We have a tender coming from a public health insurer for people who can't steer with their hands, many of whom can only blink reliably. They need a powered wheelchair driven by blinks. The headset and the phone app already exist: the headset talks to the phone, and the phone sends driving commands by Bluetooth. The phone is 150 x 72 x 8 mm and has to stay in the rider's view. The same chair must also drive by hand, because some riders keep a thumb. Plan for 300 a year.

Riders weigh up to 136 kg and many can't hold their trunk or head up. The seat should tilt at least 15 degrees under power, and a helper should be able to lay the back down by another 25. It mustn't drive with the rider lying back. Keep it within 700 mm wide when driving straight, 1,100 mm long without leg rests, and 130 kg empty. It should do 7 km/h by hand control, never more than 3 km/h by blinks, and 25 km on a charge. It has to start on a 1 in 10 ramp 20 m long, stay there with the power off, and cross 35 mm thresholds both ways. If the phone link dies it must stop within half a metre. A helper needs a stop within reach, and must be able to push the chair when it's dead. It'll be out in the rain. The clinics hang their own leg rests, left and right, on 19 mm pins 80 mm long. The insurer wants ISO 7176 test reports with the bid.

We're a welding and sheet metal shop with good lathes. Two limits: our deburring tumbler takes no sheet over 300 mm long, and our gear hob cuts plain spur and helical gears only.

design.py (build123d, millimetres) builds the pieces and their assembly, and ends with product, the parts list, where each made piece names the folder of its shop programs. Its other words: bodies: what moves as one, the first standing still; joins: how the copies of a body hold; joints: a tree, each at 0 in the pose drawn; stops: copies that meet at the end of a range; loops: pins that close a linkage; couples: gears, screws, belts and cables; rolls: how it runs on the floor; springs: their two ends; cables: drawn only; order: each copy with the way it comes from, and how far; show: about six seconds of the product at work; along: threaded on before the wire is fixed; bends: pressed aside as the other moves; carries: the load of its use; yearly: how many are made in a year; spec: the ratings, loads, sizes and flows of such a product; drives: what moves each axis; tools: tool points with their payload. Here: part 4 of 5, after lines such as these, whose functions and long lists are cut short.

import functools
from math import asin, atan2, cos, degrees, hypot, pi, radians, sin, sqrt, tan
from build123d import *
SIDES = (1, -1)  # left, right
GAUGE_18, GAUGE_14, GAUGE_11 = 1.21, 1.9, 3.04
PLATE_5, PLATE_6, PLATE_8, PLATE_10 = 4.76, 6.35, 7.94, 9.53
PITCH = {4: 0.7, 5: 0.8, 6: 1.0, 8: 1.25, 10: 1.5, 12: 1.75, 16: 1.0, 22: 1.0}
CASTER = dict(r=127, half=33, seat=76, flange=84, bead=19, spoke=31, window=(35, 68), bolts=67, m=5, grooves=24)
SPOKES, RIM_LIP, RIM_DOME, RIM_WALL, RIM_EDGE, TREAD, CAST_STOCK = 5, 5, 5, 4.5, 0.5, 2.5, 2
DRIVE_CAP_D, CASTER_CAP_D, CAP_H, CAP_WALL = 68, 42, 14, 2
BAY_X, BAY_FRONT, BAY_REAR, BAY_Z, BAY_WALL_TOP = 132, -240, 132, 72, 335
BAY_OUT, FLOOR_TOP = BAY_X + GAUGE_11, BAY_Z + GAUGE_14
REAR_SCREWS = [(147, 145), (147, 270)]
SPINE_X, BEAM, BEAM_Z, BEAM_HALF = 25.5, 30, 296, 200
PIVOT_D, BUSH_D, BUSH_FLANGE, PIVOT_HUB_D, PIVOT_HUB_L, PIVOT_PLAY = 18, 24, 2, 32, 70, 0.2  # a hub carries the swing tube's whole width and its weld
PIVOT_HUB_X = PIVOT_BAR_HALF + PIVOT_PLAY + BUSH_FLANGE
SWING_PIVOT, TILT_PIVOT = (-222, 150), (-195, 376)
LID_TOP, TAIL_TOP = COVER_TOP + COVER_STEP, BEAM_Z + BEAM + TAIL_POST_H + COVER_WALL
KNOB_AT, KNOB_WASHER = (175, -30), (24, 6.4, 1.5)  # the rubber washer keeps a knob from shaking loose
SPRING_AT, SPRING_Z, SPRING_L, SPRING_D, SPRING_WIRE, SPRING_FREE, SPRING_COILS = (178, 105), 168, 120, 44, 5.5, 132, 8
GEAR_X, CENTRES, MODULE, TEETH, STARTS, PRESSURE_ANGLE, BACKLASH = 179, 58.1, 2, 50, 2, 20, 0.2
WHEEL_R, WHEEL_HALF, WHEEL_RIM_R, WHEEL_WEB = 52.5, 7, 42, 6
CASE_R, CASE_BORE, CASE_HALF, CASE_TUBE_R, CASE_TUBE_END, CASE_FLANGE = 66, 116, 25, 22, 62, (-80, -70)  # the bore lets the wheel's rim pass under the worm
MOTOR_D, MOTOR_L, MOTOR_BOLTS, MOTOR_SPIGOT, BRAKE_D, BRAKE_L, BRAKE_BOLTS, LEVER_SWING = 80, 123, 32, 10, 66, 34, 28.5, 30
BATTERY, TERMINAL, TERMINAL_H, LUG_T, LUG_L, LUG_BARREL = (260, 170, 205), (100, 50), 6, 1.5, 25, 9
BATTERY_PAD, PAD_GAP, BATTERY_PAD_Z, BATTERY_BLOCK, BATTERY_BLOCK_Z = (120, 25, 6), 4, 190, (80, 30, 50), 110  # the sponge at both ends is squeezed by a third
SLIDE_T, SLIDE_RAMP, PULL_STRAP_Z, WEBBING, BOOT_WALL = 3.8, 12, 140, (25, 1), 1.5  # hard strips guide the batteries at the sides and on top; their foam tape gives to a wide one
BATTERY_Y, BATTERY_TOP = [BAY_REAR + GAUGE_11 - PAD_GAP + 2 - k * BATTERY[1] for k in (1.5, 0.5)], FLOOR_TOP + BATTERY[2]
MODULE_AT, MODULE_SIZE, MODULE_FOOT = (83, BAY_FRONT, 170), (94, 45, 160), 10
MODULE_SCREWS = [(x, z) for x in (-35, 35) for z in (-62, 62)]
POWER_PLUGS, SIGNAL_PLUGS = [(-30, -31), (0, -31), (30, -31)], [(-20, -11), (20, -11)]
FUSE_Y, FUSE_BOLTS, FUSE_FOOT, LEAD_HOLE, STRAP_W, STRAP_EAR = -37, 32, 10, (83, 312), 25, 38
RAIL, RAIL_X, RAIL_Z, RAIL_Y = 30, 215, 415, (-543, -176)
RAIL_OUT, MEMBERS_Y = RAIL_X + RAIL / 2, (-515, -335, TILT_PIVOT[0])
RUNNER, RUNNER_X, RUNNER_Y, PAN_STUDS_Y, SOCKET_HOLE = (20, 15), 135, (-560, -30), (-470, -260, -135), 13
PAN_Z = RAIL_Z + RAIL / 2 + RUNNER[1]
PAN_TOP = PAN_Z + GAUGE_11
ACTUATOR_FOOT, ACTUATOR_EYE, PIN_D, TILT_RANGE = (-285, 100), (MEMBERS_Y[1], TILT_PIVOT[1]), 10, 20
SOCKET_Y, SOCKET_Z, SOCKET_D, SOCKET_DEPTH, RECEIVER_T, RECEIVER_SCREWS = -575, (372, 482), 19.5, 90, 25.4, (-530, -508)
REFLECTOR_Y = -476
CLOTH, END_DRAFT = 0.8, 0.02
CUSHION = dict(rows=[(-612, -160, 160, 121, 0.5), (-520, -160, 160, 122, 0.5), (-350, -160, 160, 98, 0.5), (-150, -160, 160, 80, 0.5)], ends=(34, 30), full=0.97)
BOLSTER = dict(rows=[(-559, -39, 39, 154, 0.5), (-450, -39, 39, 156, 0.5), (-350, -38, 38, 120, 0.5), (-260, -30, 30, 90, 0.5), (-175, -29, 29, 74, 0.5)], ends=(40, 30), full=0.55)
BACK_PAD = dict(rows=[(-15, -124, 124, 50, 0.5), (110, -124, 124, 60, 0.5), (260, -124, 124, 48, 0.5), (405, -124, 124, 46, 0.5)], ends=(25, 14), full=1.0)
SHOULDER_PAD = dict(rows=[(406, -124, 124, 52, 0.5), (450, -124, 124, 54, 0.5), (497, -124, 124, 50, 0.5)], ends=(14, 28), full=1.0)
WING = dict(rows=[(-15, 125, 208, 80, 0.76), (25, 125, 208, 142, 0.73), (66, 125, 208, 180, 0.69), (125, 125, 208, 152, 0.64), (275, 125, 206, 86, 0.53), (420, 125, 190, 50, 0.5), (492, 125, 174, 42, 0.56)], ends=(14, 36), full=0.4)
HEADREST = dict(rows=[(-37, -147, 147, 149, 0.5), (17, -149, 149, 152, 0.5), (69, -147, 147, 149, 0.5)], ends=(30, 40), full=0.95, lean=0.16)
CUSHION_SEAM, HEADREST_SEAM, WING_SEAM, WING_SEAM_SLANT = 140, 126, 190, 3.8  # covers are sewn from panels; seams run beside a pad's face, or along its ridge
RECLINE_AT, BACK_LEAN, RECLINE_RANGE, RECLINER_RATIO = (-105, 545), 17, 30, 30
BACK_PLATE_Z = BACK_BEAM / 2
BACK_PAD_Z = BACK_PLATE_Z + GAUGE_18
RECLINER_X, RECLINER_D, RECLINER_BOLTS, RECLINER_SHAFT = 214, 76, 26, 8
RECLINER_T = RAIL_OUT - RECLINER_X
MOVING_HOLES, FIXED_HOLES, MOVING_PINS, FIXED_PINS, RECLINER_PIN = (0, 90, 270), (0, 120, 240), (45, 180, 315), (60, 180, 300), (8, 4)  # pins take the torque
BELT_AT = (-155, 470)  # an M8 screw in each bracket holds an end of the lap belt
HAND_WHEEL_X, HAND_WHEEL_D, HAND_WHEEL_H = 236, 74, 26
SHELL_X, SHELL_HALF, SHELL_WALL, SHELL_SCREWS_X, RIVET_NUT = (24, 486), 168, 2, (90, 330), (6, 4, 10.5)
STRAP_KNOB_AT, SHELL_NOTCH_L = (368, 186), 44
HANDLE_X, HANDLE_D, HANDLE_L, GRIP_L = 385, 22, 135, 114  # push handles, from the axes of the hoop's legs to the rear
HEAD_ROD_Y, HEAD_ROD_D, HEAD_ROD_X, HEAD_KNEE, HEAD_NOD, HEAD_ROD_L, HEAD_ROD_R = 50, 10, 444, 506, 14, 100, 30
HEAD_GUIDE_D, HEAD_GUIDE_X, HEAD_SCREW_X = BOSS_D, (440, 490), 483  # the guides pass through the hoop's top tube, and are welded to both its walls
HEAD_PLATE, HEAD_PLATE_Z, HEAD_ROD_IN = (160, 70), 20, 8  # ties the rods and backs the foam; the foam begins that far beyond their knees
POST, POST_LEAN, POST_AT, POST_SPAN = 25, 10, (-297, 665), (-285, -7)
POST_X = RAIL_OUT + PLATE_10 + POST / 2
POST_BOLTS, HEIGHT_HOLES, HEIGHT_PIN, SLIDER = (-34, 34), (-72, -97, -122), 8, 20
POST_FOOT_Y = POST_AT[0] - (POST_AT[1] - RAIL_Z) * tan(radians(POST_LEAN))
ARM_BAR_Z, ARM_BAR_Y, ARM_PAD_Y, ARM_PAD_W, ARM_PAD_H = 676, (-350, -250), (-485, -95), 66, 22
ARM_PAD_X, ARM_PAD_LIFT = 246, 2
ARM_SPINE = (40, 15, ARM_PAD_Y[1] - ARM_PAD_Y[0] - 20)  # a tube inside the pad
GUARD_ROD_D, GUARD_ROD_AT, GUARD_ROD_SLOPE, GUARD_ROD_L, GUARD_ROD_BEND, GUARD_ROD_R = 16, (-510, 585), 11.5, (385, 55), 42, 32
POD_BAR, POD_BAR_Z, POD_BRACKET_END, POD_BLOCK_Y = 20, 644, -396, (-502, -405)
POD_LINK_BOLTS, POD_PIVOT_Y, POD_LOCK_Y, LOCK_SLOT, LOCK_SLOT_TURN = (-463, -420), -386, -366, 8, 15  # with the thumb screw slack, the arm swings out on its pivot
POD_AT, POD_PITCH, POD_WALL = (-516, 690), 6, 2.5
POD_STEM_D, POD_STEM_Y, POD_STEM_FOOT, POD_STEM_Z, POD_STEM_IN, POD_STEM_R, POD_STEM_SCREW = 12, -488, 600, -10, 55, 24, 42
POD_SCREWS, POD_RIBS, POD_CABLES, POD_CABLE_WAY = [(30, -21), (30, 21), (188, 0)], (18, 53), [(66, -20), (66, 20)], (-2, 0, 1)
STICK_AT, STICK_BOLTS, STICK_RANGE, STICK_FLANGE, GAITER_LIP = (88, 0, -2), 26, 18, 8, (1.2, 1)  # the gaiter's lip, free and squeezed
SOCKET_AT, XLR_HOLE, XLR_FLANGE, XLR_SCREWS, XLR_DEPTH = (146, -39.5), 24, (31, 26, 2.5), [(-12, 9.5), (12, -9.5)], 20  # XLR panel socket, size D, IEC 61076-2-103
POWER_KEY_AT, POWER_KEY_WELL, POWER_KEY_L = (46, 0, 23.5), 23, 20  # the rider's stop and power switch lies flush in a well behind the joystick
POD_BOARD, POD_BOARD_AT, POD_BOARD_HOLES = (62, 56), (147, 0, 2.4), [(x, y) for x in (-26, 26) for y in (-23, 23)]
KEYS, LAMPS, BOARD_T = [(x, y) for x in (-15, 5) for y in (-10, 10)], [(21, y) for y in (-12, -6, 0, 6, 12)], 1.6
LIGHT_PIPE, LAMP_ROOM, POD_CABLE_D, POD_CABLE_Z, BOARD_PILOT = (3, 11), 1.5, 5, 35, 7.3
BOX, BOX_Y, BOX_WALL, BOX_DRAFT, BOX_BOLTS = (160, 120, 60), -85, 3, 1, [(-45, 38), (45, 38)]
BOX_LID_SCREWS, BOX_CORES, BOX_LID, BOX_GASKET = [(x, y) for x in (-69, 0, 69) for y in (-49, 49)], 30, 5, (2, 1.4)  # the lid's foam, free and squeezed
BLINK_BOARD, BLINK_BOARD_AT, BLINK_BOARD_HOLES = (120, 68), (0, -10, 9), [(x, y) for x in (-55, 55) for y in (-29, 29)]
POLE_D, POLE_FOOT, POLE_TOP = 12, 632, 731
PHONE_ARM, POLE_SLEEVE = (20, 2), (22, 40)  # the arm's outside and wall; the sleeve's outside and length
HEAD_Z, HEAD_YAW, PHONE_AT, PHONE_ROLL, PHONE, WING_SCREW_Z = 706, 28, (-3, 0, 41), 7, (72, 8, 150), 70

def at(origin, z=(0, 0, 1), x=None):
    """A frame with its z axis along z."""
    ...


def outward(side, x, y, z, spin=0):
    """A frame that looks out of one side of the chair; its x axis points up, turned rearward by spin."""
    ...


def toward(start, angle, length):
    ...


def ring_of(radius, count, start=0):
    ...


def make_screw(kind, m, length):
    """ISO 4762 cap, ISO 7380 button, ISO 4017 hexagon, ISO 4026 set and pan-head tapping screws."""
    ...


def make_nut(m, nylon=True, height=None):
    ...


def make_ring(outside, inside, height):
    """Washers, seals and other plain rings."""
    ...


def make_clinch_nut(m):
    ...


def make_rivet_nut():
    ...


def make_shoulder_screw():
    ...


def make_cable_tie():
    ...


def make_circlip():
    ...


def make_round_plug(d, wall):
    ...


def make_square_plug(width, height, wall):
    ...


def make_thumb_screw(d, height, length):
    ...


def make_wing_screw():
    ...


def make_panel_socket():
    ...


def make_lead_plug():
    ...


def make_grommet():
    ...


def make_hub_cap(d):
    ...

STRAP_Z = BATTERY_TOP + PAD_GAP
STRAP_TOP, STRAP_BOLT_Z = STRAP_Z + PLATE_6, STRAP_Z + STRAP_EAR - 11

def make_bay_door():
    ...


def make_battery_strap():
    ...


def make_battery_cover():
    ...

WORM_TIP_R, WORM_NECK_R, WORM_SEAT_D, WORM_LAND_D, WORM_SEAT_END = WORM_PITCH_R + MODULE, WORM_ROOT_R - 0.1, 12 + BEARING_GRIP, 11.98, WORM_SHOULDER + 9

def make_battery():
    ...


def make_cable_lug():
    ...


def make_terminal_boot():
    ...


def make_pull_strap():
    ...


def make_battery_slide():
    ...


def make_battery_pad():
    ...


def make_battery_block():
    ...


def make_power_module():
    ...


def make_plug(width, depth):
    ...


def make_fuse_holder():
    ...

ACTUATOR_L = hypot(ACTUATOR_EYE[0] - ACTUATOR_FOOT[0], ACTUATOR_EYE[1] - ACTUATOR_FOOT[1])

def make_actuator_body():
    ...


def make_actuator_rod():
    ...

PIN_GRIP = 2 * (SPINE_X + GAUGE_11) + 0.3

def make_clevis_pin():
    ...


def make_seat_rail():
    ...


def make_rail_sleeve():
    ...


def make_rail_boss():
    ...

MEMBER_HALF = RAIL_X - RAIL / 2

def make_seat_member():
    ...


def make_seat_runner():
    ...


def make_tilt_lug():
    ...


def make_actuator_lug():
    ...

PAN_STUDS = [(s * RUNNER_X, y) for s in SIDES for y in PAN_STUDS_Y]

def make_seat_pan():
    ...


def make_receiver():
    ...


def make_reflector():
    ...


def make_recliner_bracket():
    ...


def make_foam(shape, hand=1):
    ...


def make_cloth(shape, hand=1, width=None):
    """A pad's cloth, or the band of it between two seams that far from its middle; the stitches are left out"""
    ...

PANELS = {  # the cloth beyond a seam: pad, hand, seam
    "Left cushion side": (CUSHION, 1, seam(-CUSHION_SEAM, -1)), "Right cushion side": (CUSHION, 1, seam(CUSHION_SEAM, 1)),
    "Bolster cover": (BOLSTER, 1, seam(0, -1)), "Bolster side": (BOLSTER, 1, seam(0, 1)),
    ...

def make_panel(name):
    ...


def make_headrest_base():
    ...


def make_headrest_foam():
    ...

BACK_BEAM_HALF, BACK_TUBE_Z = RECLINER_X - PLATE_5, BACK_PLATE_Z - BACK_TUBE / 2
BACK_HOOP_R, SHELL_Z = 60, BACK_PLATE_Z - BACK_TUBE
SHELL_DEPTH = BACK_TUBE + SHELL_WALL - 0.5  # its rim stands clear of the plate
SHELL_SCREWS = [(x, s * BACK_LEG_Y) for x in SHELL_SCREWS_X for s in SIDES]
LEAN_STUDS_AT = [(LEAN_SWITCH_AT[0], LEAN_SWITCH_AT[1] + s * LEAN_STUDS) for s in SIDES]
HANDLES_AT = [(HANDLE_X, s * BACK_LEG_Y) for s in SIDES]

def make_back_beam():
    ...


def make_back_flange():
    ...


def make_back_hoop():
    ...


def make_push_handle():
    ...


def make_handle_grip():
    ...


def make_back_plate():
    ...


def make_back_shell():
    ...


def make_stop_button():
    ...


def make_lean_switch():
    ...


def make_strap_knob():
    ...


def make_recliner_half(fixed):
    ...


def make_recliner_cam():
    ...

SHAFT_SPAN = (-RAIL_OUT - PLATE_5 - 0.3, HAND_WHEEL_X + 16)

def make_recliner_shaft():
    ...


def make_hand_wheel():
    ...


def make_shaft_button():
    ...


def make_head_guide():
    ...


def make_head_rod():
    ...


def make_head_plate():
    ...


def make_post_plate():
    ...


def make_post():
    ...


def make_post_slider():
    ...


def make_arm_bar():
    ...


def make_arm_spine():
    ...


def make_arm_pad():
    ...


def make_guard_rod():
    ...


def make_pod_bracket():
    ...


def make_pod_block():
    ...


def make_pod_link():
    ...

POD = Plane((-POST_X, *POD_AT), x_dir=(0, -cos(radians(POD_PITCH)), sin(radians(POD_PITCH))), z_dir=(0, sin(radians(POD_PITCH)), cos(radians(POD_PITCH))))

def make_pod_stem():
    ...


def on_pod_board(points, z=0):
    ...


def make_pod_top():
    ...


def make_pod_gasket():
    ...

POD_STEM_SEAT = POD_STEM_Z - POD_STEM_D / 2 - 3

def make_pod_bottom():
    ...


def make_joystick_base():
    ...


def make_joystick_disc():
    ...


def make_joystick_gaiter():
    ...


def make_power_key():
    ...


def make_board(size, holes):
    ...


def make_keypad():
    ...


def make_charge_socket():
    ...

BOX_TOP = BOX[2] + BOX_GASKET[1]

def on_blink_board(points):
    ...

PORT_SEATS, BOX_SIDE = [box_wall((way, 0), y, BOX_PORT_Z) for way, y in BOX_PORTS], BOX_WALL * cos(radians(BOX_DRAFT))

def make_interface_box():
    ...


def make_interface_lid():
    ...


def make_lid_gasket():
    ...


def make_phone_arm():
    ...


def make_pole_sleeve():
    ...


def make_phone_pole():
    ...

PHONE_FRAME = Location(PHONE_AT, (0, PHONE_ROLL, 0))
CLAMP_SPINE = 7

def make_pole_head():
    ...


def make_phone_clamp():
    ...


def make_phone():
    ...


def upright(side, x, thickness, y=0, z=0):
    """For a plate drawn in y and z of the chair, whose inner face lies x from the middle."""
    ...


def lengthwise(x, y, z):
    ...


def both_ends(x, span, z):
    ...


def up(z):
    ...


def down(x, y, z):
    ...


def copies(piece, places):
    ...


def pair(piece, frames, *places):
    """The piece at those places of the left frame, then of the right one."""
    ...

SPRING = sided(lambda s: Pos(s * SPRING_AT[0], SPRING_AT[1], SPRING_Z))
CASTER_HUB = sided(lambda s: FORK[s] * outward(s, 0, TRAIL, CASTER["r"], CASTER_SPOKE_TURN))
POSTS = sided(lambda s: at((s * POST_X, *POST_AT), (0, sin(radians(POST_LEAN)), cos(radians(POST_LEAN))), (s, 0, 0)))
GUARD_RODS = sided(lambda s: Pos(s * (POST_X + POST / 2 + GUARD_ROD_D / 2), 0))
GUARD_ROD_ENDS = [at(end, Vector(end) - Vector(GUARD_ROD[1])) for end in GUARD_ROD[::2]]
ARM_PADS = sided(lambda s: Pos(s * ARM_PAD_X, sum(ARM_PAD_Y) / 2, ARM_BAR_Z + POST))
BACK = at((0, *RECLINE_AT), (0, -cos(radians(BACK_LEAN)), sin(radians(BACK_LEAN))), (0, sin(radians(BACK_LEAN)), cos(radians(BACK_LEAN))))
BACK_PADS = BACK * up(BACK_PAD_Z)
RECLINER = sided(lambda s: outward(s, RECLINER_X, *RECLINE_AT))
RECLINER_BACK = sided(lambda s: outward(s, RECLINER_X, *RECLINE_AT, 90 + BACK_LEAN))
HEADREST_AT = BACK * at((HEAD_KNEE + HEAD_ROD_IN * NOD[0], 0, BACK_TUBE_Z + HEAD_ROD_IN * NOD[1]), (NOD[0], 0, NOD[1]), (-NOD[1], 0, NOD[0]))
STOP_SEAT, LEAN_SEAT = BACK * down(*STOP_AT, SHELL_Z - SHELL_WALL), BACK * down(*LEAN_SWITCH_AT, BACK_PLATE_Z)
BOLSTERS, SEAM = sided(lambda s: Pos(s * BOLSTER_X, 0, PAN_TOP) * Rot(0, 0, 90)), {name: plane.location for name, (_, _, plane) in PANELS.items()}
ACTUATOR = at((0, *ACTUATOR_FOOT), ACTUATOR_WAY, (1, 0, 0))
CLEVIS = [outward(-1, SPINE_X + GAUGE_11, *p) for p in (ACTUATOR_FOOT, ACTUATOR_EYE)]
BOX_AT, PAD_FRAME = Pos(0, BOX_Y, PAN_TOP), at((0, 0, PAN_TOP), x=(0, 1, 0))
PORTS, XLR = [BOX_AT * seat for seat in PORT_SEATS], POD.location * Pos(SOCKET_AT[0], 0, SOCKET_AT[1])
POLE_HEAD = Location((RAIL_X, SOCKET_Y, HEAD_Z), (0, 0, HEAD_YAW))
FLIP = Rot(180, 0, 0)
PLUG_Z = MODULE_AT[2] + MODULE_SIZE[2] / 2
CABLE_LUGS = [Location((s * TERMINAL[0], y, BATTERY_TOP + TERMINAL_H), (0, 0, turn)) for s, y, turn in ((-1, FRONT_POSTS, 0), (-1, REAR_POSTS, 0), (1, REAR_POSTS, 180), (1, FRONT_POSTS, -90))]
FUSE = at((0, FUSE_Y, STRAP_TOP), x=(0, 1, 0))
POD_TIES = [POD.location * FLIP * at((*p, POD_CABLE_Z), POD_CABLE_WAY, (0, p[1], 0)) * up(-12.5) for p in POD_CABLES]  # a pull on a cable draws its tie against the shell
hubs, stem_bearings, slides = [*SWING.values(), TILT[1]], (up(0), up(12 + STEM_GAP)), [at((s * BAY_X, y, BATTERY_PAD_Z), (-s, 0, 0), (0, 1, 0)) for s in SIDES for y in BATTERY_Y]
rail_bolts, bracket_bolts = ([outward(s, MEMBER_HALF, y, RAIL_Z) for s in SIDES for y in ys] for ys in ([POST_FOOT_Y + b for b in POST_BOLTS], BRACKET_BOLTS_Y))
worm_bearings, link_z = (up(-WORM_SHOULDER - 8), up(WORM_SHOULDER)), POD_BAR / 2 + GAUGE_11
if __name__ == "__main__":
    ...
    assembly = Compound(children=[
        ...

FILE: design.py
        *pair(make_screw("button", 5, 16), CASTER_HUB, *[down(*p, -CASTER["bead"] - PLATE_5) for p in ring_of(CASTER["bolts"], SPOKES)]),  # Caster ring screw
        *pair(make_hub_cap(CASTER_CAP_D), CASTER_HUB, up(CASTER["bead"] + RIM_LIP + RIM_DOME)),  # Caster cap
        *copies(make_battery(), [Location((0, y, FLOOR_TOP), (0, 0, turn)) for y, turn in zip(BATTERY_Y, (0, 180))]),  # Battery
        *copies(make_cable_lug(), CABLE_LUGS),  # Cable lug
        *copies(make_screw("hexagon", 6, 12), [lug * up(LUG_T) for lug in CABLE_LUGS]),  # Terminal screw
        *copies(make_terminal_boot(), CABLE_LUGS),  # Terminal boot
        *copies(make_pull_strap(), [Pos(0, y, PULL_STRAP_Z) for y in BATTERY_Y]),  # Pull strap
        *copies(make_battery_slide(), slides + [at((0, y, STRAP_Z), (0, 0, -1), (0, 1, 0)) for y in BATTERY_Y]),  # Battery slide
        at((0, BAY_REAR + GAUGE_11, BATTERY_PAD_Z), (0, -1, 0), (1, 0, 0)) * make_battery_pad(),  # Battery pad-1
        lengthwise(0, BAY_FRONT + GAUGE_14, BATTERY_BLOCK_Z) * make_battery_block(),  # Battery block-1
        make_battery_strap(),  # Battery strap-1
        at((0, BAY_REAR + GAUGE_11 + GAUGE_14, 0), (0, -1, 0), (1, 0, 0)) * make_bay_door(),  # Bay door-1
        *copies(make_screw("button", 6, 10), [at((0, BAY_FRONT, STRAP_BOLT_Z), (0, -1, 0)), *[lengthwise(x, BAY_REAR + GAUGE_11 + GAUGE_14, z) for x, z in [(0, STRAP_BOLT_Z), *[(s * x, z) for s in SIDES for x, z in REAR_SCREWS]]]]),  # Bay screw
        Pos(MODULE_AT) * make_power_module(),  # Power module-1
        *copies(make_screw("cap", 5, 16), [at((MODULE_AT[0] + x, BAY_FRONT - MODULE_FOOT, MODULE_AT[2] + z), (0, -1, 0)) for x, z in MODULE_SCREWS]),  # Module screw
        *copies(make_plug(24, 14), [Pos(MODULE_AT[0] + x, BAY_FRONT + y, PLUG_Z) for x, y in POWER_PLUGS[::2]]),  # Power plug
        Pos(MODULE_AT[0], BAY_FRONT, PLUG_Z) * Pos(*POWER_PLUGS[1]) * make_plug(24, 14),  # Battery plug-1

        *copies(make_plug(16, 11), [Pos(MODULE_AT[0] + x, BAY_FRONT + y, PLUG_Z) for x, y in SIGNAL_PLUGS]),  # Signal plug
        FUSE * make_fuse_holder(),  # Main fuse-1
        *copies(make_screw("cap", 5, 16), [FUSE * Pos(s * FUSE_BOLTS, 0, FUSE_FOOT) for s in SIDES]),  # Fuse screw
        lengthwise(LEAD_HOLE[0], BAY_FRONT, LEAD_HOLE[1]) * make_grommet(),  # Grommet-1
        make_battery_cover(),  # Battery cover-1
        *copies(make_ring(*KNOB_WASHER), [Pos(s * KNOB_AT[0], KNOB_AT[1], LID_TOP) for s in SIDES]),  # Knob washer
        *copies(make_thumb_screw(46, 10, 12), [Pos(s * KNOB_AT[0], KNOB_AT[1], LID_TOP + KNOB_WASHER[2]) for s in SIDES]),  # Cover knob
        *pair(make_screw("button", 6, 12), SPRING, up(TAIL_TOP - SPRING_Z)),  # Tail screw
        ACTUATOR * make_actuator_body(),  # Actuator body-1
        ACTUATOR * up(ACTUATOR_L) * make_actuator_rod(),  # Actuator rod-1
        *copies(make_clevis_pin(), CLEVIS),  # Clevis pin
        *copies(make_circlip(), [c * up(-PIN_GRIP - 1.05) for c in CLEVIS]),  # Clevis clip
        *copies(make_seat_rail(), [lengthwise(s * RAIL_X, RAIL_Y[0], RAIL_Z) for s in SIDES]),  # Seat rail
        *copies(make_rail_sleeve(), rail_bolts),  # Rail sleeve
        *copies(make_rail_boss(), bracket_bolts),  # Rail boss
        *copies(make_seat_member(), [at((-MEMBER_HALF, y, RAIL_Z), (1, 0, 0), (0, -1, 0)) for y in MEMBERS_Y]),  # Seat member
        *copies(make_seat_runner(), [lengthwise(s * RUNNER_X, RUNNER_Y[0], PAN_Z - RUNNER[1] / 2) for s in SIDES]),  # Seat runner
        *copies(make_tilt_lug(), [upright(s, PIVOT_HUB_X + (PIVOT_HUB_L - PLATE_8) / 2, PLATE_8, *TILT_PIVOT) for s in SIDES]),  # Tilt lug
        *copies(make_actuator_lug(), [upright(s, SPINE_X, GAUGE_11, *ACTUATOR_EYE) for s in SIDES]),  # Actuator lug
        *copies(make_square_plug(RAIL, RAIL, 2), [lengthwise(s * RAIL_X, RAIL_Y[1], RAIL_Z) for s in SIDES]),  # Rail plug
        *copies(make_square_plug(*RUNNER, 1.5), [place for s in SIDES for place in both_ends(s * RUNNER_X, RUNNER_Y, PAN_Z - RUNNER[1] / 2)]),  # Runner plug
        *copies(make_receiver(), [upright(1, s * RAIL_X, 0) for s in SIDES]),  # Leg rest receiver
        *copies(make_screw("hexagon", 6, 25), [down(s * RAIL_X, y, RAIL_Z - RAIL / 2 - 10) for s in SIDES for y in RECEIVER_SCREWS]),  # Receiver bolt
        *copies(make_nut(6, False), [down(s * RAIL_X, y, RAIL_Z - RAIL / 2) for s in SIDES for y in RECEIVER_SCREWS]),  # Receiver nut
        *copies(make_reflector(), [outward(s, RAIL_OUT, REFLECTOR_Y, RAIL_Z + 3) for s in SIDES]),  # Reflector
        up(PAN_Z) * make_seat_pan(),  # Seat pan-1
        *copies(make_ring(5, 0, 15), [down(*p, PAN_TOP) for p in PAN_STUDS]),  # Pan stud
        *copies(make_nut(5), [down(*p, PAN_Z - 1.5) for p in PAN_STUDS]),  # Pan nut
        PAD_FRAME * make_foam(CUSHION),  # Cushion foam-1
        PAD_FRAME * make_cloth(CUSHION, width=CUSHION_SEAM),  # Cushion cover-1
        PAD_FRAME * SEAM["Left cushion side"] * make_panel("Left cushion side"),  # Left cushion side-1
        PAD_FRAME * SEAM["Right cushion side"] * make_panel("Right cushion side"),  # Right cushion side-1
        *pair(make_foam(BOLSTER), BOLSTERS),  # Bolster foam
        *pair(make_panel("Bolster cover"), BOLSTERS, SEAM["Bolster cover"]),  # Bolster cover
        *pair(make_panel("Bolster side"), BOLSTERS, SEAM["Bolster side"]),  # Bolster side
        *copies(make_recliner_bracket(), [upright(s, RAIL_OUT, PLATE_5) for s in SIDES]),  # Recliner bracket
        *copies(make_screw("button", 8, 20), [outward(s, RAIL_OUT + PLATE_5, *BELT_AT) for s in SIDES]),  # Belt screw
        *copies(make_nut(8), [outward(s, RAIL_OUT, *BELT_AT) * FLIP for s in SIDES]),  # Belt nut
        *copies(make_screw("button", 10, 30), [b * up(RAIL + PLATE_5) for b in bracket_bolts]),  # Bracket screw
        *copies(make_screw("button", 8, 50), [b * up(RAIL + PLATE_10) for b in rail_bolts]),  # Rail bolt
        *copies(make_nut(8), [b * FLIP for b in rail_bolts]),  # Rail nut
        *pair(make_recliner_half(True), RECLINER),  # Recliner fixed half
        *pair(make_recliner_half(False), RECLINER_BACK),  # Recliner moving half
        *pair(make_recliner_cam(), RECLINER),  # Recliner cam
        *pair(make_screw("button", 6, 12), RECLINER, *[Pos(*toward((0, 0), a, RECLINER_BOLTS), RECLINER_T + PLATE_5) for a in FIXED_HOLES]),  # Recliner screw
        *pair(make_screw("button", 6, 12), RECLINER_BACK, *[down(*toward((0, 0), a, RECLINER_BOLTS), -PLATE_5) for a in MOVING_HOLES]),  # Flange screw
        outward(1, 0, *RECLINE_AT) * make_recliner_shaft(),  # Recliner shaft-1
        outward(1, HAND_WHEEL_X, *RECLINE_AT) * make_hand_wheel(),  # Hand wheel-1
        outward(-1, -SHAFT_SPAN[0], *RECLINE_AT) * make_shaft_button(),  # Shaft button-1
        *copies(make_screw("button", 4, 12), [outward(s, x + 3, *RECLINE_AT) for s, x in ((1, SHAFT_SPAN[1]), (-1, -SHAFT_SPAN[0]))]),  # Shaft screw
        BACK * at((0, -BACK_BEAM_HALF, 0), (0, 1, 0), (1, 0, 0)) * make_back_beam(),  # Back beam-1
        *pair(make_back_flange(), RECLINER_BACK, up(-PLATE_5)),  # Back flange
        BACK * make_back_hoop(),  # Back hoop-1
        *copies(make_push_handle(), [BACK * down(*p, BACK_TUBE_Z) for p in HANDLES_AT]),  # Push handle
        *copies(make_handle_grip(), [BACK * down(*p, BACK_TUBE_Z - HANDLE_L + GRIP_L) for p in HANDLES_AT]),  # Handle grip
        BACK * up(BACK_PLATE_Z) * make_back_plate(),  # Back plate-1
        *copies(make_head_guide(), [BACK * at((HEAD_GUIDE_X[0], s * HEAD_ROD_Y, BACK_TUBE_Z), (1, 0, 0), (0, 0, -1)) for s in SIDES]),  # Headrest guide
        BACK * down(0, 0, SHELL_Z - SHELL_WALL + SHELL_DEPTH) * make_back_shell(),  # Back shell-1
        *copies(make_rivet_nut(), [BACK * down(*p, SHELL_Z) for p in SHELL_SCREWS]),  # Shell nut
        *copies(make_screw("button", 4, 12), [BACK * down(*p, SHELL_Z - SHELL_WALL) for p in SHELL_SCREWS]),  # Shell screw
        STOP_SEAT * make_stop_button(),  # Stop button-1
        STOP_SEAT * up(-SHELL_WALL - 7) * make_ring(29, 22, 7),  # Stop button nut-1
        LEAN_SEAT * make_lean_switch(),  # Lean switch-1
        *copies(make_ring(5, 0, 15), [BACK * down(*p, BACK_PAD_Z) for p in LEAN_STUDS_AT]),  # Switch stud
        *copies(make_nut(5), [BACK * down(*p, BACK_PLATE_Z - 4) for p in LEAN_STUDS_AT]),  # Switch nut
        *copies(make_ring(6, 0, 16), [BACK * down(STRAP_KNOB_AT[0], s * STRAP_KNOB_AT[1], BACK_PAD_Z) for s in SIDES]),  # Knob stud
        *copies(make_strap_knob(), [BACK * down(STRAP_KNOB_AT[0], s * STRAP_KNOB_AT[1], BACK_PLATE_Z) for s in SIDES]),  # Strap knob
        BACK_PADS * make_foam(BACK_PAD),  # Back foam-1
        BACK_PADS * make_cloth(BACK_PAD),  # Back cover-1
        BACK_PADS * make_foam(SHOULDER_PAD),  # Shoulder foam-1
        BACK_PADS * make_cloth(SHOULDER_PAD),  # Shoulder cover-1
        BACK_PADS * make_foam(WING, -1),  # Left wing foam-1
        BACK_PADS * SEAM["Left wing cover"] * make_panel("Left wing cover"),  # Left wing cover-1
        BACK_PADS * SEAM["Left wing side"] * make_panel("Left wing side"),  # Left wing side-1
        BACK_PADS * make_foam(WING),  # Right wing foam-1
        BACK_PADS * SEAM["Right wing cover"] * make_panel("Right wing cover"),  # Right wing cover-1
        BACK_PADS * SEAM["Right wing side"] * make_panel("Right wing side"),  # Right wing side-1
        *copies(make_head_rod(), [BACK * Pos(0, s * HEAD_ROD_Y, BACK_TUBE_Z) for s in SIDES]),  # Headrest rod
        *copies(make_screw("set", 5, 6), [BACK * down(HEAD_SCREW_X, s * HEAD_ROD_Y, BACK_TUBE_Z - HEAD_ROD_D / 2 - 6) for s in SIDES]),  # Headrest screw
        HEADREST_AT * at((HEAD_ROD_D / 2, 0, HEAD_PLATE_Z + HEAD_PLATE[1] / 2), (1, 0, 0), (0, 1, 0)) * make_head_plate(),  # Headrest plate-1
        HEADREST_AT * make_headrest_foam(),  # Headrest foam-1
        HEADREST_AT * make_cloth(HEADREST, width=HEADREST_SEAM),  # Headrest cover-1
        HEADREST_AT * SEAM["Left headrest side"] * make_panel("Left headrest side"),  # Left headrest side-1
        HEADREST_AT * SEAM["Right headrest side"] * make_panel("Right headrest side"),  # Right headrest side-1
        HEADREST_AT * up(-CLOTH) * make_headrest_base(),  # Headrest base-1
        *copies(make_post_plate(), [outward(s, RAIL_OUT, POST_FOOT_Y, RAIL_Z) for s in SIDES]),  # Post plate
        *pair(make_post(), POSTS),  # Armrest post
        *pair(make_guard_rod(), GUARD_RODS),  # Side guard rod
        *copies(make_post_slider(), [Pos(s * POST_X - POST_X, 0) * POSTS[1] for s in SIDES]),  # Armrest slider
        *pair(make_shoulder_screw(), POSTS, at((POST / 2, 0, HEIGHT_HOLES[0]), (1, 0, 0))),  # Height bolt
        *pair(make_ring(12, 6.4, 1.6), POSTS, at((-POST / 2, 0, HEIGHT_HOLES[0]), (-1, 0, 0))),  # Height washer
        *pair(make_nut(6), POSTS, at((-POST / 2 - 1.6, 0, HEIGHT_HOLES[0]), (-1, 0, 0))),  # Height nut
        *copies(make_arm_bar(), [lengthwise(s * POST_X, ARM_BAR_Y[0], ARM_BAR_Z + POST / 2) for s in SIDES]),  # Armrest bar
        *copies(make_square_plug(POST, POST, 2), [place for s in SIDES for place in both_ends(s * POST_X, ARM_BAR_Y, ARM_BAR_Z + POST / 2)]),  # Bar plug
        *copies(make_round_plug(GUARD_ROD_D, 1.5), [GUARD_RODS[s] * end for s in SIDES for end in GUARD_ROD_ENDS]),  # Rod plug
        *pair(make_arm_spine(), ARM_PADS, lengthwise(0, -ARM_SPINE[2] / 2, ARM_SPINE[1] / 2)),  # Armrest spine
        *pair(make_arm_pad(), ARM_PADS, up(ARM_PAD_LIFT)),  # Armrest pad
        lengthwise(-POST_X, POD_BRACKET_END, POD_BAR_Z) * make_pod_bracket(),  # Pod bracket-1
        *copies(make_pod_link(), [Pos(-POST_X, 0, POD_BAR_Z + z) for z in (POD_BAR / 2, -link_z)]),  # Pod link
        lengthwise(-POST_X, POD_BLOCK_Y[0], POD_BAR_Z) * make_pod_block(),  # Pod block-1
        *copies(make_screw("button", 6, 35), [Pos(-POST_X, y, POD_BAR_Z + link_z) for y in (*POD_LINK_BOLTS, POD_PIVOT_Y)]),  # Link bolt
        *copies(make_nut(6), [down(-POST_X, y, POD_BAR_Z - link_z) for y in (*POD_LINK_BOLTS, POD_PIVOT_Y)]),  # Link nut
        Pos(-POST_X, POD_LOCK_Y, POD_BAR_Z + link_z) * make_thumb_screw(22, 8, 30),  # Lock screw-1
        down(-POST_X, POD_LOCK_Y, POD_BAR_Z - link_z) * make_clinch_nut(6),  # Lock nut-1
        make_pod_stem(),  # Pod stem-1
        at((-POST_X, POD_STEM_Y - POD_STEM_D / 2 - 10, POD_BAR_Z), (0, -1, 0)) * make_screw("set", 6, 10),  # Stem screw-1
        POD.location * FLIP * make_pod_bottom(),  # Pod bottom-1
        POD.location * down(POD_STEM_SCREW, 0, POD_STEM_SEAT) * make_screw("cap", 5, 12),  # Pod mount screw-1
        POD.location * make_pod_top(),  # Pod top-1
        POD.location * make_pod_gasket(),  # Pod gasket-1
        POD.location * Pos(POWER_KEY_AT) * make_power_key(),  # Power key-1
        POD.location * Pos(POWER_KEY_AT) * up(-POD_WALL - 3) * make_ring(21, 16, 3),  # Power key nut-1
        *copies(make_ring(LIGHT_PIPE[0], 0, LIGHT_PIPE[1]), [POD.location * Pos(p) for p in on_pod_board(LAMPS, LAMP_ROOM)]),  # Light pipe
        *copies(make_cable_tie(), POD_TIES),  # Cable tie
        *copies(make_screw("tapping", 2.9, 16), [POD.location * down(*p, -3) for p in POD_SCREWS]),  # Pod screw
        POD.location * Pos(STICK_AT[0], 0) * make_joystick_base(),  # Joystick base-1
        POD.location * Pos(STICK_AT) * make_joystick_disc(),  # Joystick disc-1
        POD.location * Pos(STICK_AT[0], 0) * make_joystick_gaiter(),  # Joystick gaiter-1
        *copies(make_screw("tapping", 2.9, 9.5), [POD.location * down(STICK_AT[0], s * STICK_BOLTS, 0) for s in SIDES]),  # Joystick screw
        POD.location * Pos(POD_BOARD_AT) * make_board(POD_BOARD, POD_BOARD_HOLES),  # Pod board-1
        POD.location * Pos(POD_BOARD_AT) * up(BOARD_T) * make_keypad(),  # Keypad-1
        *copies(make_screw("tapping", 2.9, 8), [POD.location * down(*p) for p in on_pod_board(POD_BOARD_HOLES, -BOARD_T)]),  # Pod board screw
        XLR * make_charge_socket(),  # Charge socket-1
        *copies(make_screw("tapping", 2.9, 9.5), [XLR * down(*p, -XLR_FLANGE[2]) for p in XLR_SCREWS]),  # Charge socket screw
        BOX_AT * make_interface_box(),  # Interface box-1
        *copies(make_screw("button", 5, 16), [BOX_AT * Pos(*p, BOX_WALL) for p in BOX_BOLTS]),  # Box bolt
        *copies(make_nut(5), [BOX_AT * down(*p, -GAUGE_11) for p in BOX_BOLTS]),  # Box nut
        BOX_AT * Pos(BLINK_BOARD_AT) * make_board(BLINK_BOARD, BLINK_BOARD_HOLES),  # Blink board-1
        *copies(make_screw("tapping", 2.9, 8), [BOX_AT * Pos(p) * up(BOARD_T) for p in on_blink_board(BLINK_BOARD_HOLES)]),  # Blink board screw
        *copies(make_panel_socket(), PORTS),  # Panel socket
        *copies(make_nut(12, False, 6), [port * FLIP * up(BOX_SIDE) for port in PORTS]),  # Socket nut
        *copies(make_lead_plug(), PORTS),  # Lead plug
        BOX_AT * up(BOX[2]) * make_lid_gasket(),  # Lid gasket-1
        BOX_AT * up(BOX_TOP) * make_interface_lid(),  # Interface lid-1
        *copies(make_screw("tapping", 2.9, 16), [BOX_AT * Pos(*p, BOX_TOP + BOX_LID) for p in BOX_LID_SCREWS]),  # Lid screw
        make_phone_arm(),  # Phone arm-1
        Pos(RAIL_X, SOCKET_Y, POLE_FOOT) * make_pole_sleeve(),  # Pole sleeve-1
        Pos(RAIL_X, SOCKET_Y, POLE_FOOT) * make_phone_pole(),  # Phone pole-1
        at((RAIL_X, SOCKET_Y - POLE_D / 2 - 6, POLE_FOOT + POLE_SLEEVE[1] / 2), (0, -1, 0)) * make_screw("set", 5, 6),  # Pole screw-1
        POLE_HEAD * make_pole_head(),  # Pole head-1
        POLE_HEAD * PHONE_FRAME * make_phone_clamp(),  # Phone clamp-1
        POLE_HEAD * PHONE_FRAME * at((-CLAMP_SPINE - 8, 0, WING_SCREW_Z), (-1, 0, 0), (0, 1, 0)) * make_wing_screw(),  # Wing screw-1
        POLE_HEAD * PHONE_FRAME * make_phone(),  # Phone-1
    ])


# ---------------------------------------------------------------- the product
STEEL, STRONG, TURNING, ALLOY = "mild steel S235", "structural steel S355", "free-cutting steel 11SMnPb30", "aluminium 6061-T6"
BLACK, SILVER, BLUE, CHAMPAGNE, RIM = "black paint", "#b9b7b4 paint", "#1f2a4a paint", "#a39878 plastic", "#c4bfb0 paint"
MADE = [
    (STEEL, BLACK, "Left bay side, Right bay side, Pivot bar, Spine plate, Cross tube, Arm channel, Spring beam, Stop lug, Knob bracket, Anti-tip tube, Pivot hub, Swing tube, Spring plate, Battery strap, "
                   "Recliner bracket, Back flange, Back plate, Headrest guide, Post plate, Armrest post, Side guard rod, Armrest bar, Armrest spine, Pod bracket, Pod link, Push handle, Phone arm, Pole sleeve"),
    (STRONG, BLACK, "Bay floor, Swing arm, Swing cheek, Left fork, Right fork, Back beam, Back hoop, Pod stem"),
    (STEEL, SILVER, "Left chassis arm, Right chassis arm, Caster housing, Arm sleeve"),
    (STEEL, BLUE, "Seat rail, Rail sleeve, Rail boss, Seat member, Seat runner, Tilt lug, Short pivot hub, Actuator lug"),
    (STEEL, "zinc steel", "Armrest slider"),
    (STEEL, "chrome", "Headrest rod, Headrest plate"),
    (TURNING, "zinc steel", "Roller sleeve, Bearing spacer, Stem spacer, Recliner shaft"),
    ("steel C45", "zinc steel", "Drive hub, Clevis pin"),
    ("alloy steel 42CrMo4", "zinc steel", "Pivot sleeve"),
    ("alloy steel 42CrMo4", BLACK, "Caster stem"),
    ("alloy steel 42CrMo4", "steel", "Output shaft, Worm"),
    ("alloy steel 42CrMo4", "blackened steel", "Stub axle"),
    ("phosphor bronze", "bronze", "Pivot bush"),
    ("spring steel", "yellow paint", "Spring"),
    ("stainless steel 304", "stainless steel", "Phone pole"),
    ("aluminium A356", RIM, "Drive rim, Caster rim"),
    ("aluminium A356", BLACK, "Gear case"),
    (ALLOY, RIM, "Drive rim ring, Caster rim ring"),
    (ALLOY, "aluminium", "Seal carrier"),
    (ALLOY, BLACK, "Leg rest receiver, Pod block, Gear cover, Seat pan"),
    ("aluminium 5052-H32", BLACK, "Bay door"),
    ("acetal (POM)", "black plastic", "Anti-tip roller, Spring spigot, Strap knob, Shaft button"),
    ("ASA", "#c4bfb0 plastic", "Drive cap, Caster cap"),
    ("TPE", "dark grey plastic", "Stem cap"),
    ("ASA", CHAMPAGNE, "Mudguard, Battery cover"),
    ("ASA", "black plastic", "Left fork cowl, Right fork cowl"),
    ("ABS", "black plastic", "Back shell, Pod top, Pod bottom, Interface box, Interface lid"),
    ("PA6-GF30", "black plastic", "Hand wheel"),
    ("PA12", "black plastic", "Pole head"),
    ("silicone", "grey rubber", "Keypad"),
    ("foam", "#2a2a2c foam", "Cushion foam, Bolster foam, Back foam, Shoulder foam, Left wing foam, Right wing foam, Headrest foam"),
    ("foam", "black rubber", "Armrest pad, Pod gasket, Lid gasket"),
    ("fabric", "black fabric", ", ".join(["Cushion cover, Back cover, Shoulder cover, Headrest cover, Headrest base", *PANELS])),
    ("FR4", "green", "Pod board, Blink board"),
]
STANDARD = {  # screws in tapped metal are set with medium thread locker; through bolts have nylon-insert nuts
    "ISO7380 M10x30": "Bracket screw", "ISO7380 M10x20": "Swivel screw", "ISO7380 M8x55": "Arm bolt, Roller bolt", "ISO7380 M8x50": "Rail bolt", "ISO7380 M8x20": "Belt screw", "ISO7380 M6x35": "Link bolt", "ISO7380 M6x16": "Drive ring screw",
    "ISO7380 M6x12": "Recliner screw, Flange screw, Tail screw", "ISO7380 M6x10": "Bay screw", "ISO7380 M5x16": "Caster ring screw, Box bolt", "ISO7380 M4x12": "Shaft screw, Shell screw",
    "ISO4762 M12x110": "Pivot screw", "ISO4762 M8x65": "Cheek screw", "ISO4762 M8x60": "Lug screw", "ISO4762 M6x20": "Motor screw", "ISO4762 M6x16": "Wheel screw", "ISO4762 M5x16": "Module screw, Fuse screw", "ISO4762 M5x12": "Pod mount screw",
    "ISO4762 M4x40": "Brake screw", "ISO4762 M4x12": "Cover screw", "ISO4017 M6x25": "Receiver bolt", "ISO4017 M6x12": "Terminal screw", "ISO4026 M6x10": "Stem screw", "ISO4026 M5x6": "Headrest screw, Pole screw",
    "TAPPING 3.5x19": "Mudguard screw", "TAPPING 2.9x16": "Lid screw, Pod screw", "TAPPING 2.9x9.5": "Joystick screw, Charge socket screw", "TAPPING 2.9x8": "Pod board screw, Blink board screw",
    "ISO7040 M12": "Hub nut, Caster nut, Axle nut", "ISO7040 M8": "Arm nut, Roller nut, Rail nut, Belt nut", "ISO7040 M6": "Height nut, Link nut", "ISO7040 M5": "Pan nut, Box nut, Switch nut", "ISO4032 M6": "Receiver nut",
    "ISO4035 M12x1.5": "Socket nut", "ISO7089 M12": "Pivot washer, Hub washer, Caster washer", "ISO7089 M8": "Roller washer", "ISO7089 M6": "Height washer", "DIN6799 8": "Clevis clip", "STUD M5x15": "Pan stud, Switch stud", "STUD M6x16": "Knob stud",
    "BEARING 6004": "Output bearing outer, Output bearing inner, Stem bearing outer, Stem bearing inner", "BEARING 6001": "Worm bearing outer, Worm bearing inner", "BEARING 6202": "Caster bearing outer, Caster bearing inner",
    "ORING 112x2": "Cover ring", "ORING 25x1.5": "Carrier ring", "ROD M6x60": "Spigot stud", "STANDOFF M6x25": "Tail post", "CLINCH M6": "Door nut, Knob nut, Lock nut", "CLINCH M5": "Module nut",
}
BLACKENED = "Arm bolt, Arm nut, Axle nut, Receiver bolt, Receiver nut, Rail bolt, Bracket screw, Charge socket screw, Height washer, Height nut, Link bolt, Link nut, Shell screw, Shaft screw, Pole screw, Belt screw, Belt nut"


def thread(d, start, end, male=False, pitch=None):
    return {"male": male, "d": d, "pitch": pitch or PITCH[d], "from": list(start), "to": list(end)}


def unit(name, material, finish, grams, threads=()):
    return {"bought": name, "material": material, "finish": finish, "grams": grams, **({"threads": list(threads)} if threads else {})}


MOTOR_NAME, BRAKE_NAME = "permanent-magnet DC motor 24 V 16.7 A, 320 W at 3200 rpm, 80 mm", "spring-applied brake 24 V 6.7 W 2.5 N m with release lever and switch"
ACTUATOR_NAME, RECLINER_NAME, STICK_NAME = "self-locking linear actuator 24 V 3 kN 60 mm with settable end switches", "self-locking cycloidal seat recliner gearbox 30:1 with end stops 30 degrees apart", "Hall thumb joystick 5 V, two axes, sprung to centre, with gaiter"
recliner_holes = lambda angles, start, end: [thread(6, (*toward((0, 0), a, RECLINER_BOLTS), start), (*toward((0, 0), a, RECLINER_BOLTS), end)) for a in angles]
UNITS = {
    "Drive tyre": unit("foam-filled tyre 3.00-8", "rubber NR", "black rubber", 2300),
    "Caster tyre": unit("foam-filled tyre 10 x 2.6-6", "rubber NR", "black rubber", 1050),
    "Motor stator": unit(MOTOR_NAME, "steel", BLACK, 1900, [t for s in SIDES for t in (thread(6, (0, s * MOTOR_BOLTS, 0), (0, s * MOTOR_BOLTS, 13)), thread(4, (0, s * BRAKE_BOLTS, MOTOR_L), (0, s * BRAKE_BOLTS, MOTOR_L - 10)))]),
    "Motor armature": unit(MOTOR_NAME, "steel", "copper", 1200),
    "Brake body": unit(BRAKE_NAME, "steel", BLACK, 480),
    "Brake disc": unit(BRAKE_NAME, "steel", "steel", 50),
    "Brake lever": unit(BRAKE_NAME, "steel", "zinc steel", 45),
    "Output seal": unit("shaft seal DIN 3760 25 x 35 x 7", "rubber NBR", "black rubber", 7),
    "Seal track": unit("hardened and ground inner ring IR 20 x 25 x 17", "steel", "steel", 24),
    "Output shim": unit("shim DIN 988 30 x 42 x 0.5", "steel", "steel", 2.6),
    "Worm shim": unit("shim DIN 988 20 x 28 x 0.5", "steel", "steel", 1.2),
    # A throat is sunk by a hob of the worm's own size, fed in radially: the wheel comes from a gear maker.
    "Worm wheel": unit("throated worm wheel CuSn12, module 2, 50 teeth, for two starts, right hand, bore 20 with keyway", "phosphor bronze", "bronze", 660),
    "Stem washer": unit("large washer ISO 7093 M10", "steel", "zinc steel", 12),
    "Worm seal": unit("shaft seal DIN 3760 12 x 22 x 7", "rubber NBR", "black rubber", 4),
    "Bore plug": unit("sealing end cap 35 x 7", "rubber NBR", "black rubber", 9),
    "Wheel key": unit("parallel key DIN 6885 A 6 x 6 x 25", "steel", "steel", 7),
    "Hub key": unit("parallel key DIN 6885 A 5 x 5 x 40", "steel", "steel", 8),
    "Buffer": unit("rubber buffer 25 x 15 with stud M6 x 18", "rubber NR", "black rubber", 18, [thread(6, (0, 0, 0), (0, 0, -18), True)]),
    "Arm plug": unit("tube plug 35 x 2.5", "LDPE", "black plastic", 5),
    "Rail plug": unit("tube plug 30 x 30 x 2", "LDPE", "black plastic", 5),
    "Bar plug": unit("tube plug 25 x 25 x 2", "LDPE", "black plastic", 4),
    "Anti-tip plug": unit("tube plug 30 x 20 x 2", "LDPE", "black plastic", 3),
    "Runner plug": unit("tube plug 20 x 15 x 1.5", "LDPE", "black plastic", 2),
    "Rod plug": unit("tube plug 16 x 1.5", "LDPE", "black plastic", 1),
    "Battery block": unit("self-adhesive sponge block 80 x 30 x 50", "foam", "black rubber", 16),
    "Battery": unit("sealed lead gel battery 12 V 60 Ah with M6 terminals", "ABS", "#55585c plastic", 20500, [thread(6, *[(s * TERMINAL[0], TERMINAL[1], BATTERY[2] + TERMINAL_H - depth) for depth in (0, 14)]) for s in SIDES]),
    "Cable lug": unit("crimp ring lug 10 mm2 M6, tinned", "copper", "zinc steel", 6),
    "Terminal boot": unit("insulating terminal boot for 10 mm2", "rubber EPDM", "black rubber", 4),
    "Pull strap": unit("battery strap 25 wide with hand loop", "fabric", "black fabric", 22),
    "Battery slide": unit("rigid PVC slide strip 25 x 2 on foam tape 1.8, 120 long, ends bevelled", "PVC", "white plastic", 9),
    "Lock screw": unit("knurled thumb screw 22 with stud M6 x 30", "PA6", "black plastic", 10, [thread(6, (0, 0, 0), (0, 0, -30), True)]),
    "Cable tie": unit("cable tie 2.5 x 100, cut off", "PA6", "black plastic", 0.2),
    "Shell nut": unit("blind rivet nut M4, flush head", "steel", "zinc steel", 1.3, [thread(4, (0, 0, -RIVET_NUT[1]), (0, 0, -RIVET_NUT[2]))]),
    "Light pipe": unit("light pipe 3 x 11", "acrylic", "clear", 0.1),
    "Height bolt": unit("shoulder screw ISO 7379 8 x 25, M6", "steel", "blackened steel", 17, [thread(6, (0, 0, -POST), (0, 0, -POST - 11), True)]),
    "Battery pad": unit("self-adhesive sponge strip 25 x 6, 120 long", "foam", "black rubber", 3),
    "Power module": unit("wheelchair power module 24 V 2 x 60 A with main relay, fused bus, stop loop and drive inhibit inputs, brake and actuator outputs", "aluminium", "#232a66 paint", 900),
    "Power plug": unit("keyed latching plug, four poles, 60 A", "PA6", "black plastic", 25),
    "Battery plug": unit("keyed latching plug, two poles for 10 mm2, 80 A, 120 A peak", "PA6", "black plastic", 25),
    "Signal plug": unit("keyed latching plug, six poles, 12 A", "PA6", "black plastic", 10),
    "Main fuse": unit("bolt-down fuse holder with 80 A fuse", "PA6", "black plastic", 70),
    "Grommet": unit("grommet 25 / 20 x 2", "rubber EPDM", "black rubber", 3),
    "Handle grip": unit("closed handlebar grip with flange, bore 22, 118 long", "rubber EPDM", "black rubber", 55),
    "Knob washer": unit("rubber washer 24 x 6.4 x 1.5", "rubber EPDM", "black rubber", 1),
    "Cover knob": unit("knurled knob 46 with stud M6 x 12", "PA6", "black plastic", 22, [thread(6, (0, 0, 0), (0, 0, -12), True)]),
    "Actuator body": unit(ACTUATOR_NAME, "aluminium", BLACK, 1300),
    "Actuator rod": unit(ACTUATOR_NAME, "steel", "stainless steel", 350),
    "Reflector": unit("amber side reflector 70 x 32, self-adhesive", "acrylic", "#e8601c plastic", 14),
    "Recliner fixed half": unit(RECLINER_NAME, "steel", "blackened steel", 190, recliner_holes(FIXED_HOLES, RECLINER_T, RECLINER_T / 2)),
    "Recliner moving half": unit(RECLINER_NAME, "steel", "blackened steel", 160, recliner_holes(MOVING_HOLES, 0, RECLINER_T / 2)),
    "Recliner cam": unit(RECLINER_NAME, "steel", "steel", 30),
    "Joystick base": unit(STICK_NAME, "PA6", "black plastic", 35),
    "Joystick disc": unit(STICK_NAME, "PA6", "black plastic", 5),
    "Joystick gaiter": unit(STICK_NAME, "rubber EPDM", "black rubber", 1.2),
    "Power key": unit("latching push switch 16 mm, IP67, one contact 24 V 3 A", "PA6", "red plastic", 12, [thread(16, (0, 0, 0), (0, 0, -12), True)]),
    "Power key nut": unit("ring nut M16 x 1", "PA6", "black plastic", 1, [thread(16, (0, 0, 0), (0, 0, 3))]),
    "Charge socket": unit("XLR panel socket, size D, three poles, 16 A", "PA6", "black plastic", 18),
    "Panel socket": unit("coded M12 panel socket IP67, to six poles, 4 A, with leads", "brass", "nickel", 14, [thread(12, (0, 0, 0), (0, 0, -9), True, 1.5), thread(12, (0, 0, 4), (0, 0, 13), True, 1)]),
    "Lead plug": unit("coded M12 plug IP67, moulded on its lead", "PA6", "black plastic", 14, [thread(12, (0, 0, 5), (0, 0, 13), pitch=1)]),

    "Lean switch": unit("sealed, damped inclination switch 24 V 1 A, opens beyond 30 degrees", "PA6", "black plastic", 20),
    "Stop button": unit("emergency stop button 22 mm, short body, IP65, one NC contact 24 V 3 A", "PA6", "red plastic", 40, [thread(22, (0, 0, 0), (0, 0, -12), True)]),
    "Stop button nut": unit("knurled ring nut M22 x 1", "PA6", "black plastic", 3, [thread(22, (0, 0, 0), (0, 0, 7))]),
    "Phone clamp": unit("sprung phone clip 55 to 85 mm", "ABS", "black plastic", 28, [thread(6, (-CLAMP_SPINE, 0, WING_SCREW_Z), (0, 0, WING_SCREW_Z))]),
    "Wing screw": unit("wing screw M6 x 14", "PA6", "black plastic", 9, [thread(6, (0, 0, 0), (0, 0, -14), True)]),
    "Phone": unit("smartphone with its own battery", "aluminium", "#7d1a24 paint", 160),
}
PIECES = {name: {"folder": name.lower().replace(" ", "_").replace("-", "_"), "material": material, "finish": finish} for material, finish, group in MADE for name in group.split(", ")}
PIECES |= {name: {"bought": size, **({"finish": "blackened steel"} if name in BLACKENED.split(", ") else {})} for size, group in STANDARD.items() for name in group.split(", ")} | UNITS
PIECES["Leg rest receiver"]["threads"] = [thread(6, (y, RAIL_Z - RECEIVER_T / 2, 0), (y, RAIL_Z - RECEIVER_T / 2 + 15, 0)) for y in RECEIVER_SCREWS]


def names(text):
    """Copies from "Pin 1-3, Nut 2, Plate": a bare name is its first copy."""
    out = []
    for item in text.split(", "):
        name, _, span = item.rpartition(" ") if item[-1].isdigit() else (item, "", "1")
        first, _, last = span.partition("-")
        out += [f"{name}-{k}" for k in range(int(first), int(last or first) + 1)]
    return out


def own(side, text):
    """Like names(), for the left or the right: "Screw*4" has four copies a side, "Screw*4.2" is the second, "Hub+2" skips two."""
    out = []
    for item in text.split(", "):
        item, _, skip = item.partition("+")
        item, _, which = item.partition(".")
        name, _, count = item.partition("*")
        first = int(skip or 0) + int(count or 1) * (side < 0)
        out += [f"{name}-{first + k}" for k in ([int(which)] if which else range(1, int(count or 1) + 1))]
    return out


def put(what, way=None, travel=60, **more):
    what = names(what) if isinstance(what, str) and what[0] != "@" else [what] if isinstance(what, str) else what
    return {"put": what, **({"from": [round(v, 6) for v in way], "travel": travel} if way else {}), **more}


def way_of(frame, x=0, y=0, z=0):
    return list((frame * Pos(x, y, z)).position - frame.position)


def point_of(frame, x=0, y=0, z=0):
    return [round(v, 3) for v in (frame * Pos(x, y, z)).position]


def hinge(name, on, moves, place, axis, **more):
    return {"name": name, "type": "hinge", "on": on, "moves": moves, "at": list(place), "axis": list(axis), **more}


def joined(how, first, others):
    return [[first, other, how] for other in others]


UP, DOWN, FRONT, REAR, LEFT, RIGHT = (0, 0, 1), (0, 0, -1), (0, -1, 0), (0, 1, 0), (1, 0, 0), (-1, 0, 0)
WHEEL_DROP = round((WHEEL_R + WORM_TIP_R - CENTRES + CASE_BORE / 2 - WHEEL_R) / 2, 1)  # midway between the worm's crest and the bore's floor
WORD = {1: "left", -1: "right"}
BACK_UP, BACK_FRONT, BACK_REAR, POD_UP, POD_DOWN = way_of(BACK, x=1), way_of(BACK, z=1), way_of(BACK, z=-1), list(POD.z_dir), list(-POD.z_dir)
bodies, joins, joints, stops, couples, drives, springs = {"chassis": names("Bay floor")}, [], [], [], [], [], []
side_steps, arm_steps, drive_steps, caster_steps, armrest_steps, rail_groups, seat_frame_steps, hinge_steps = [], [], [], [], [], [], [], []
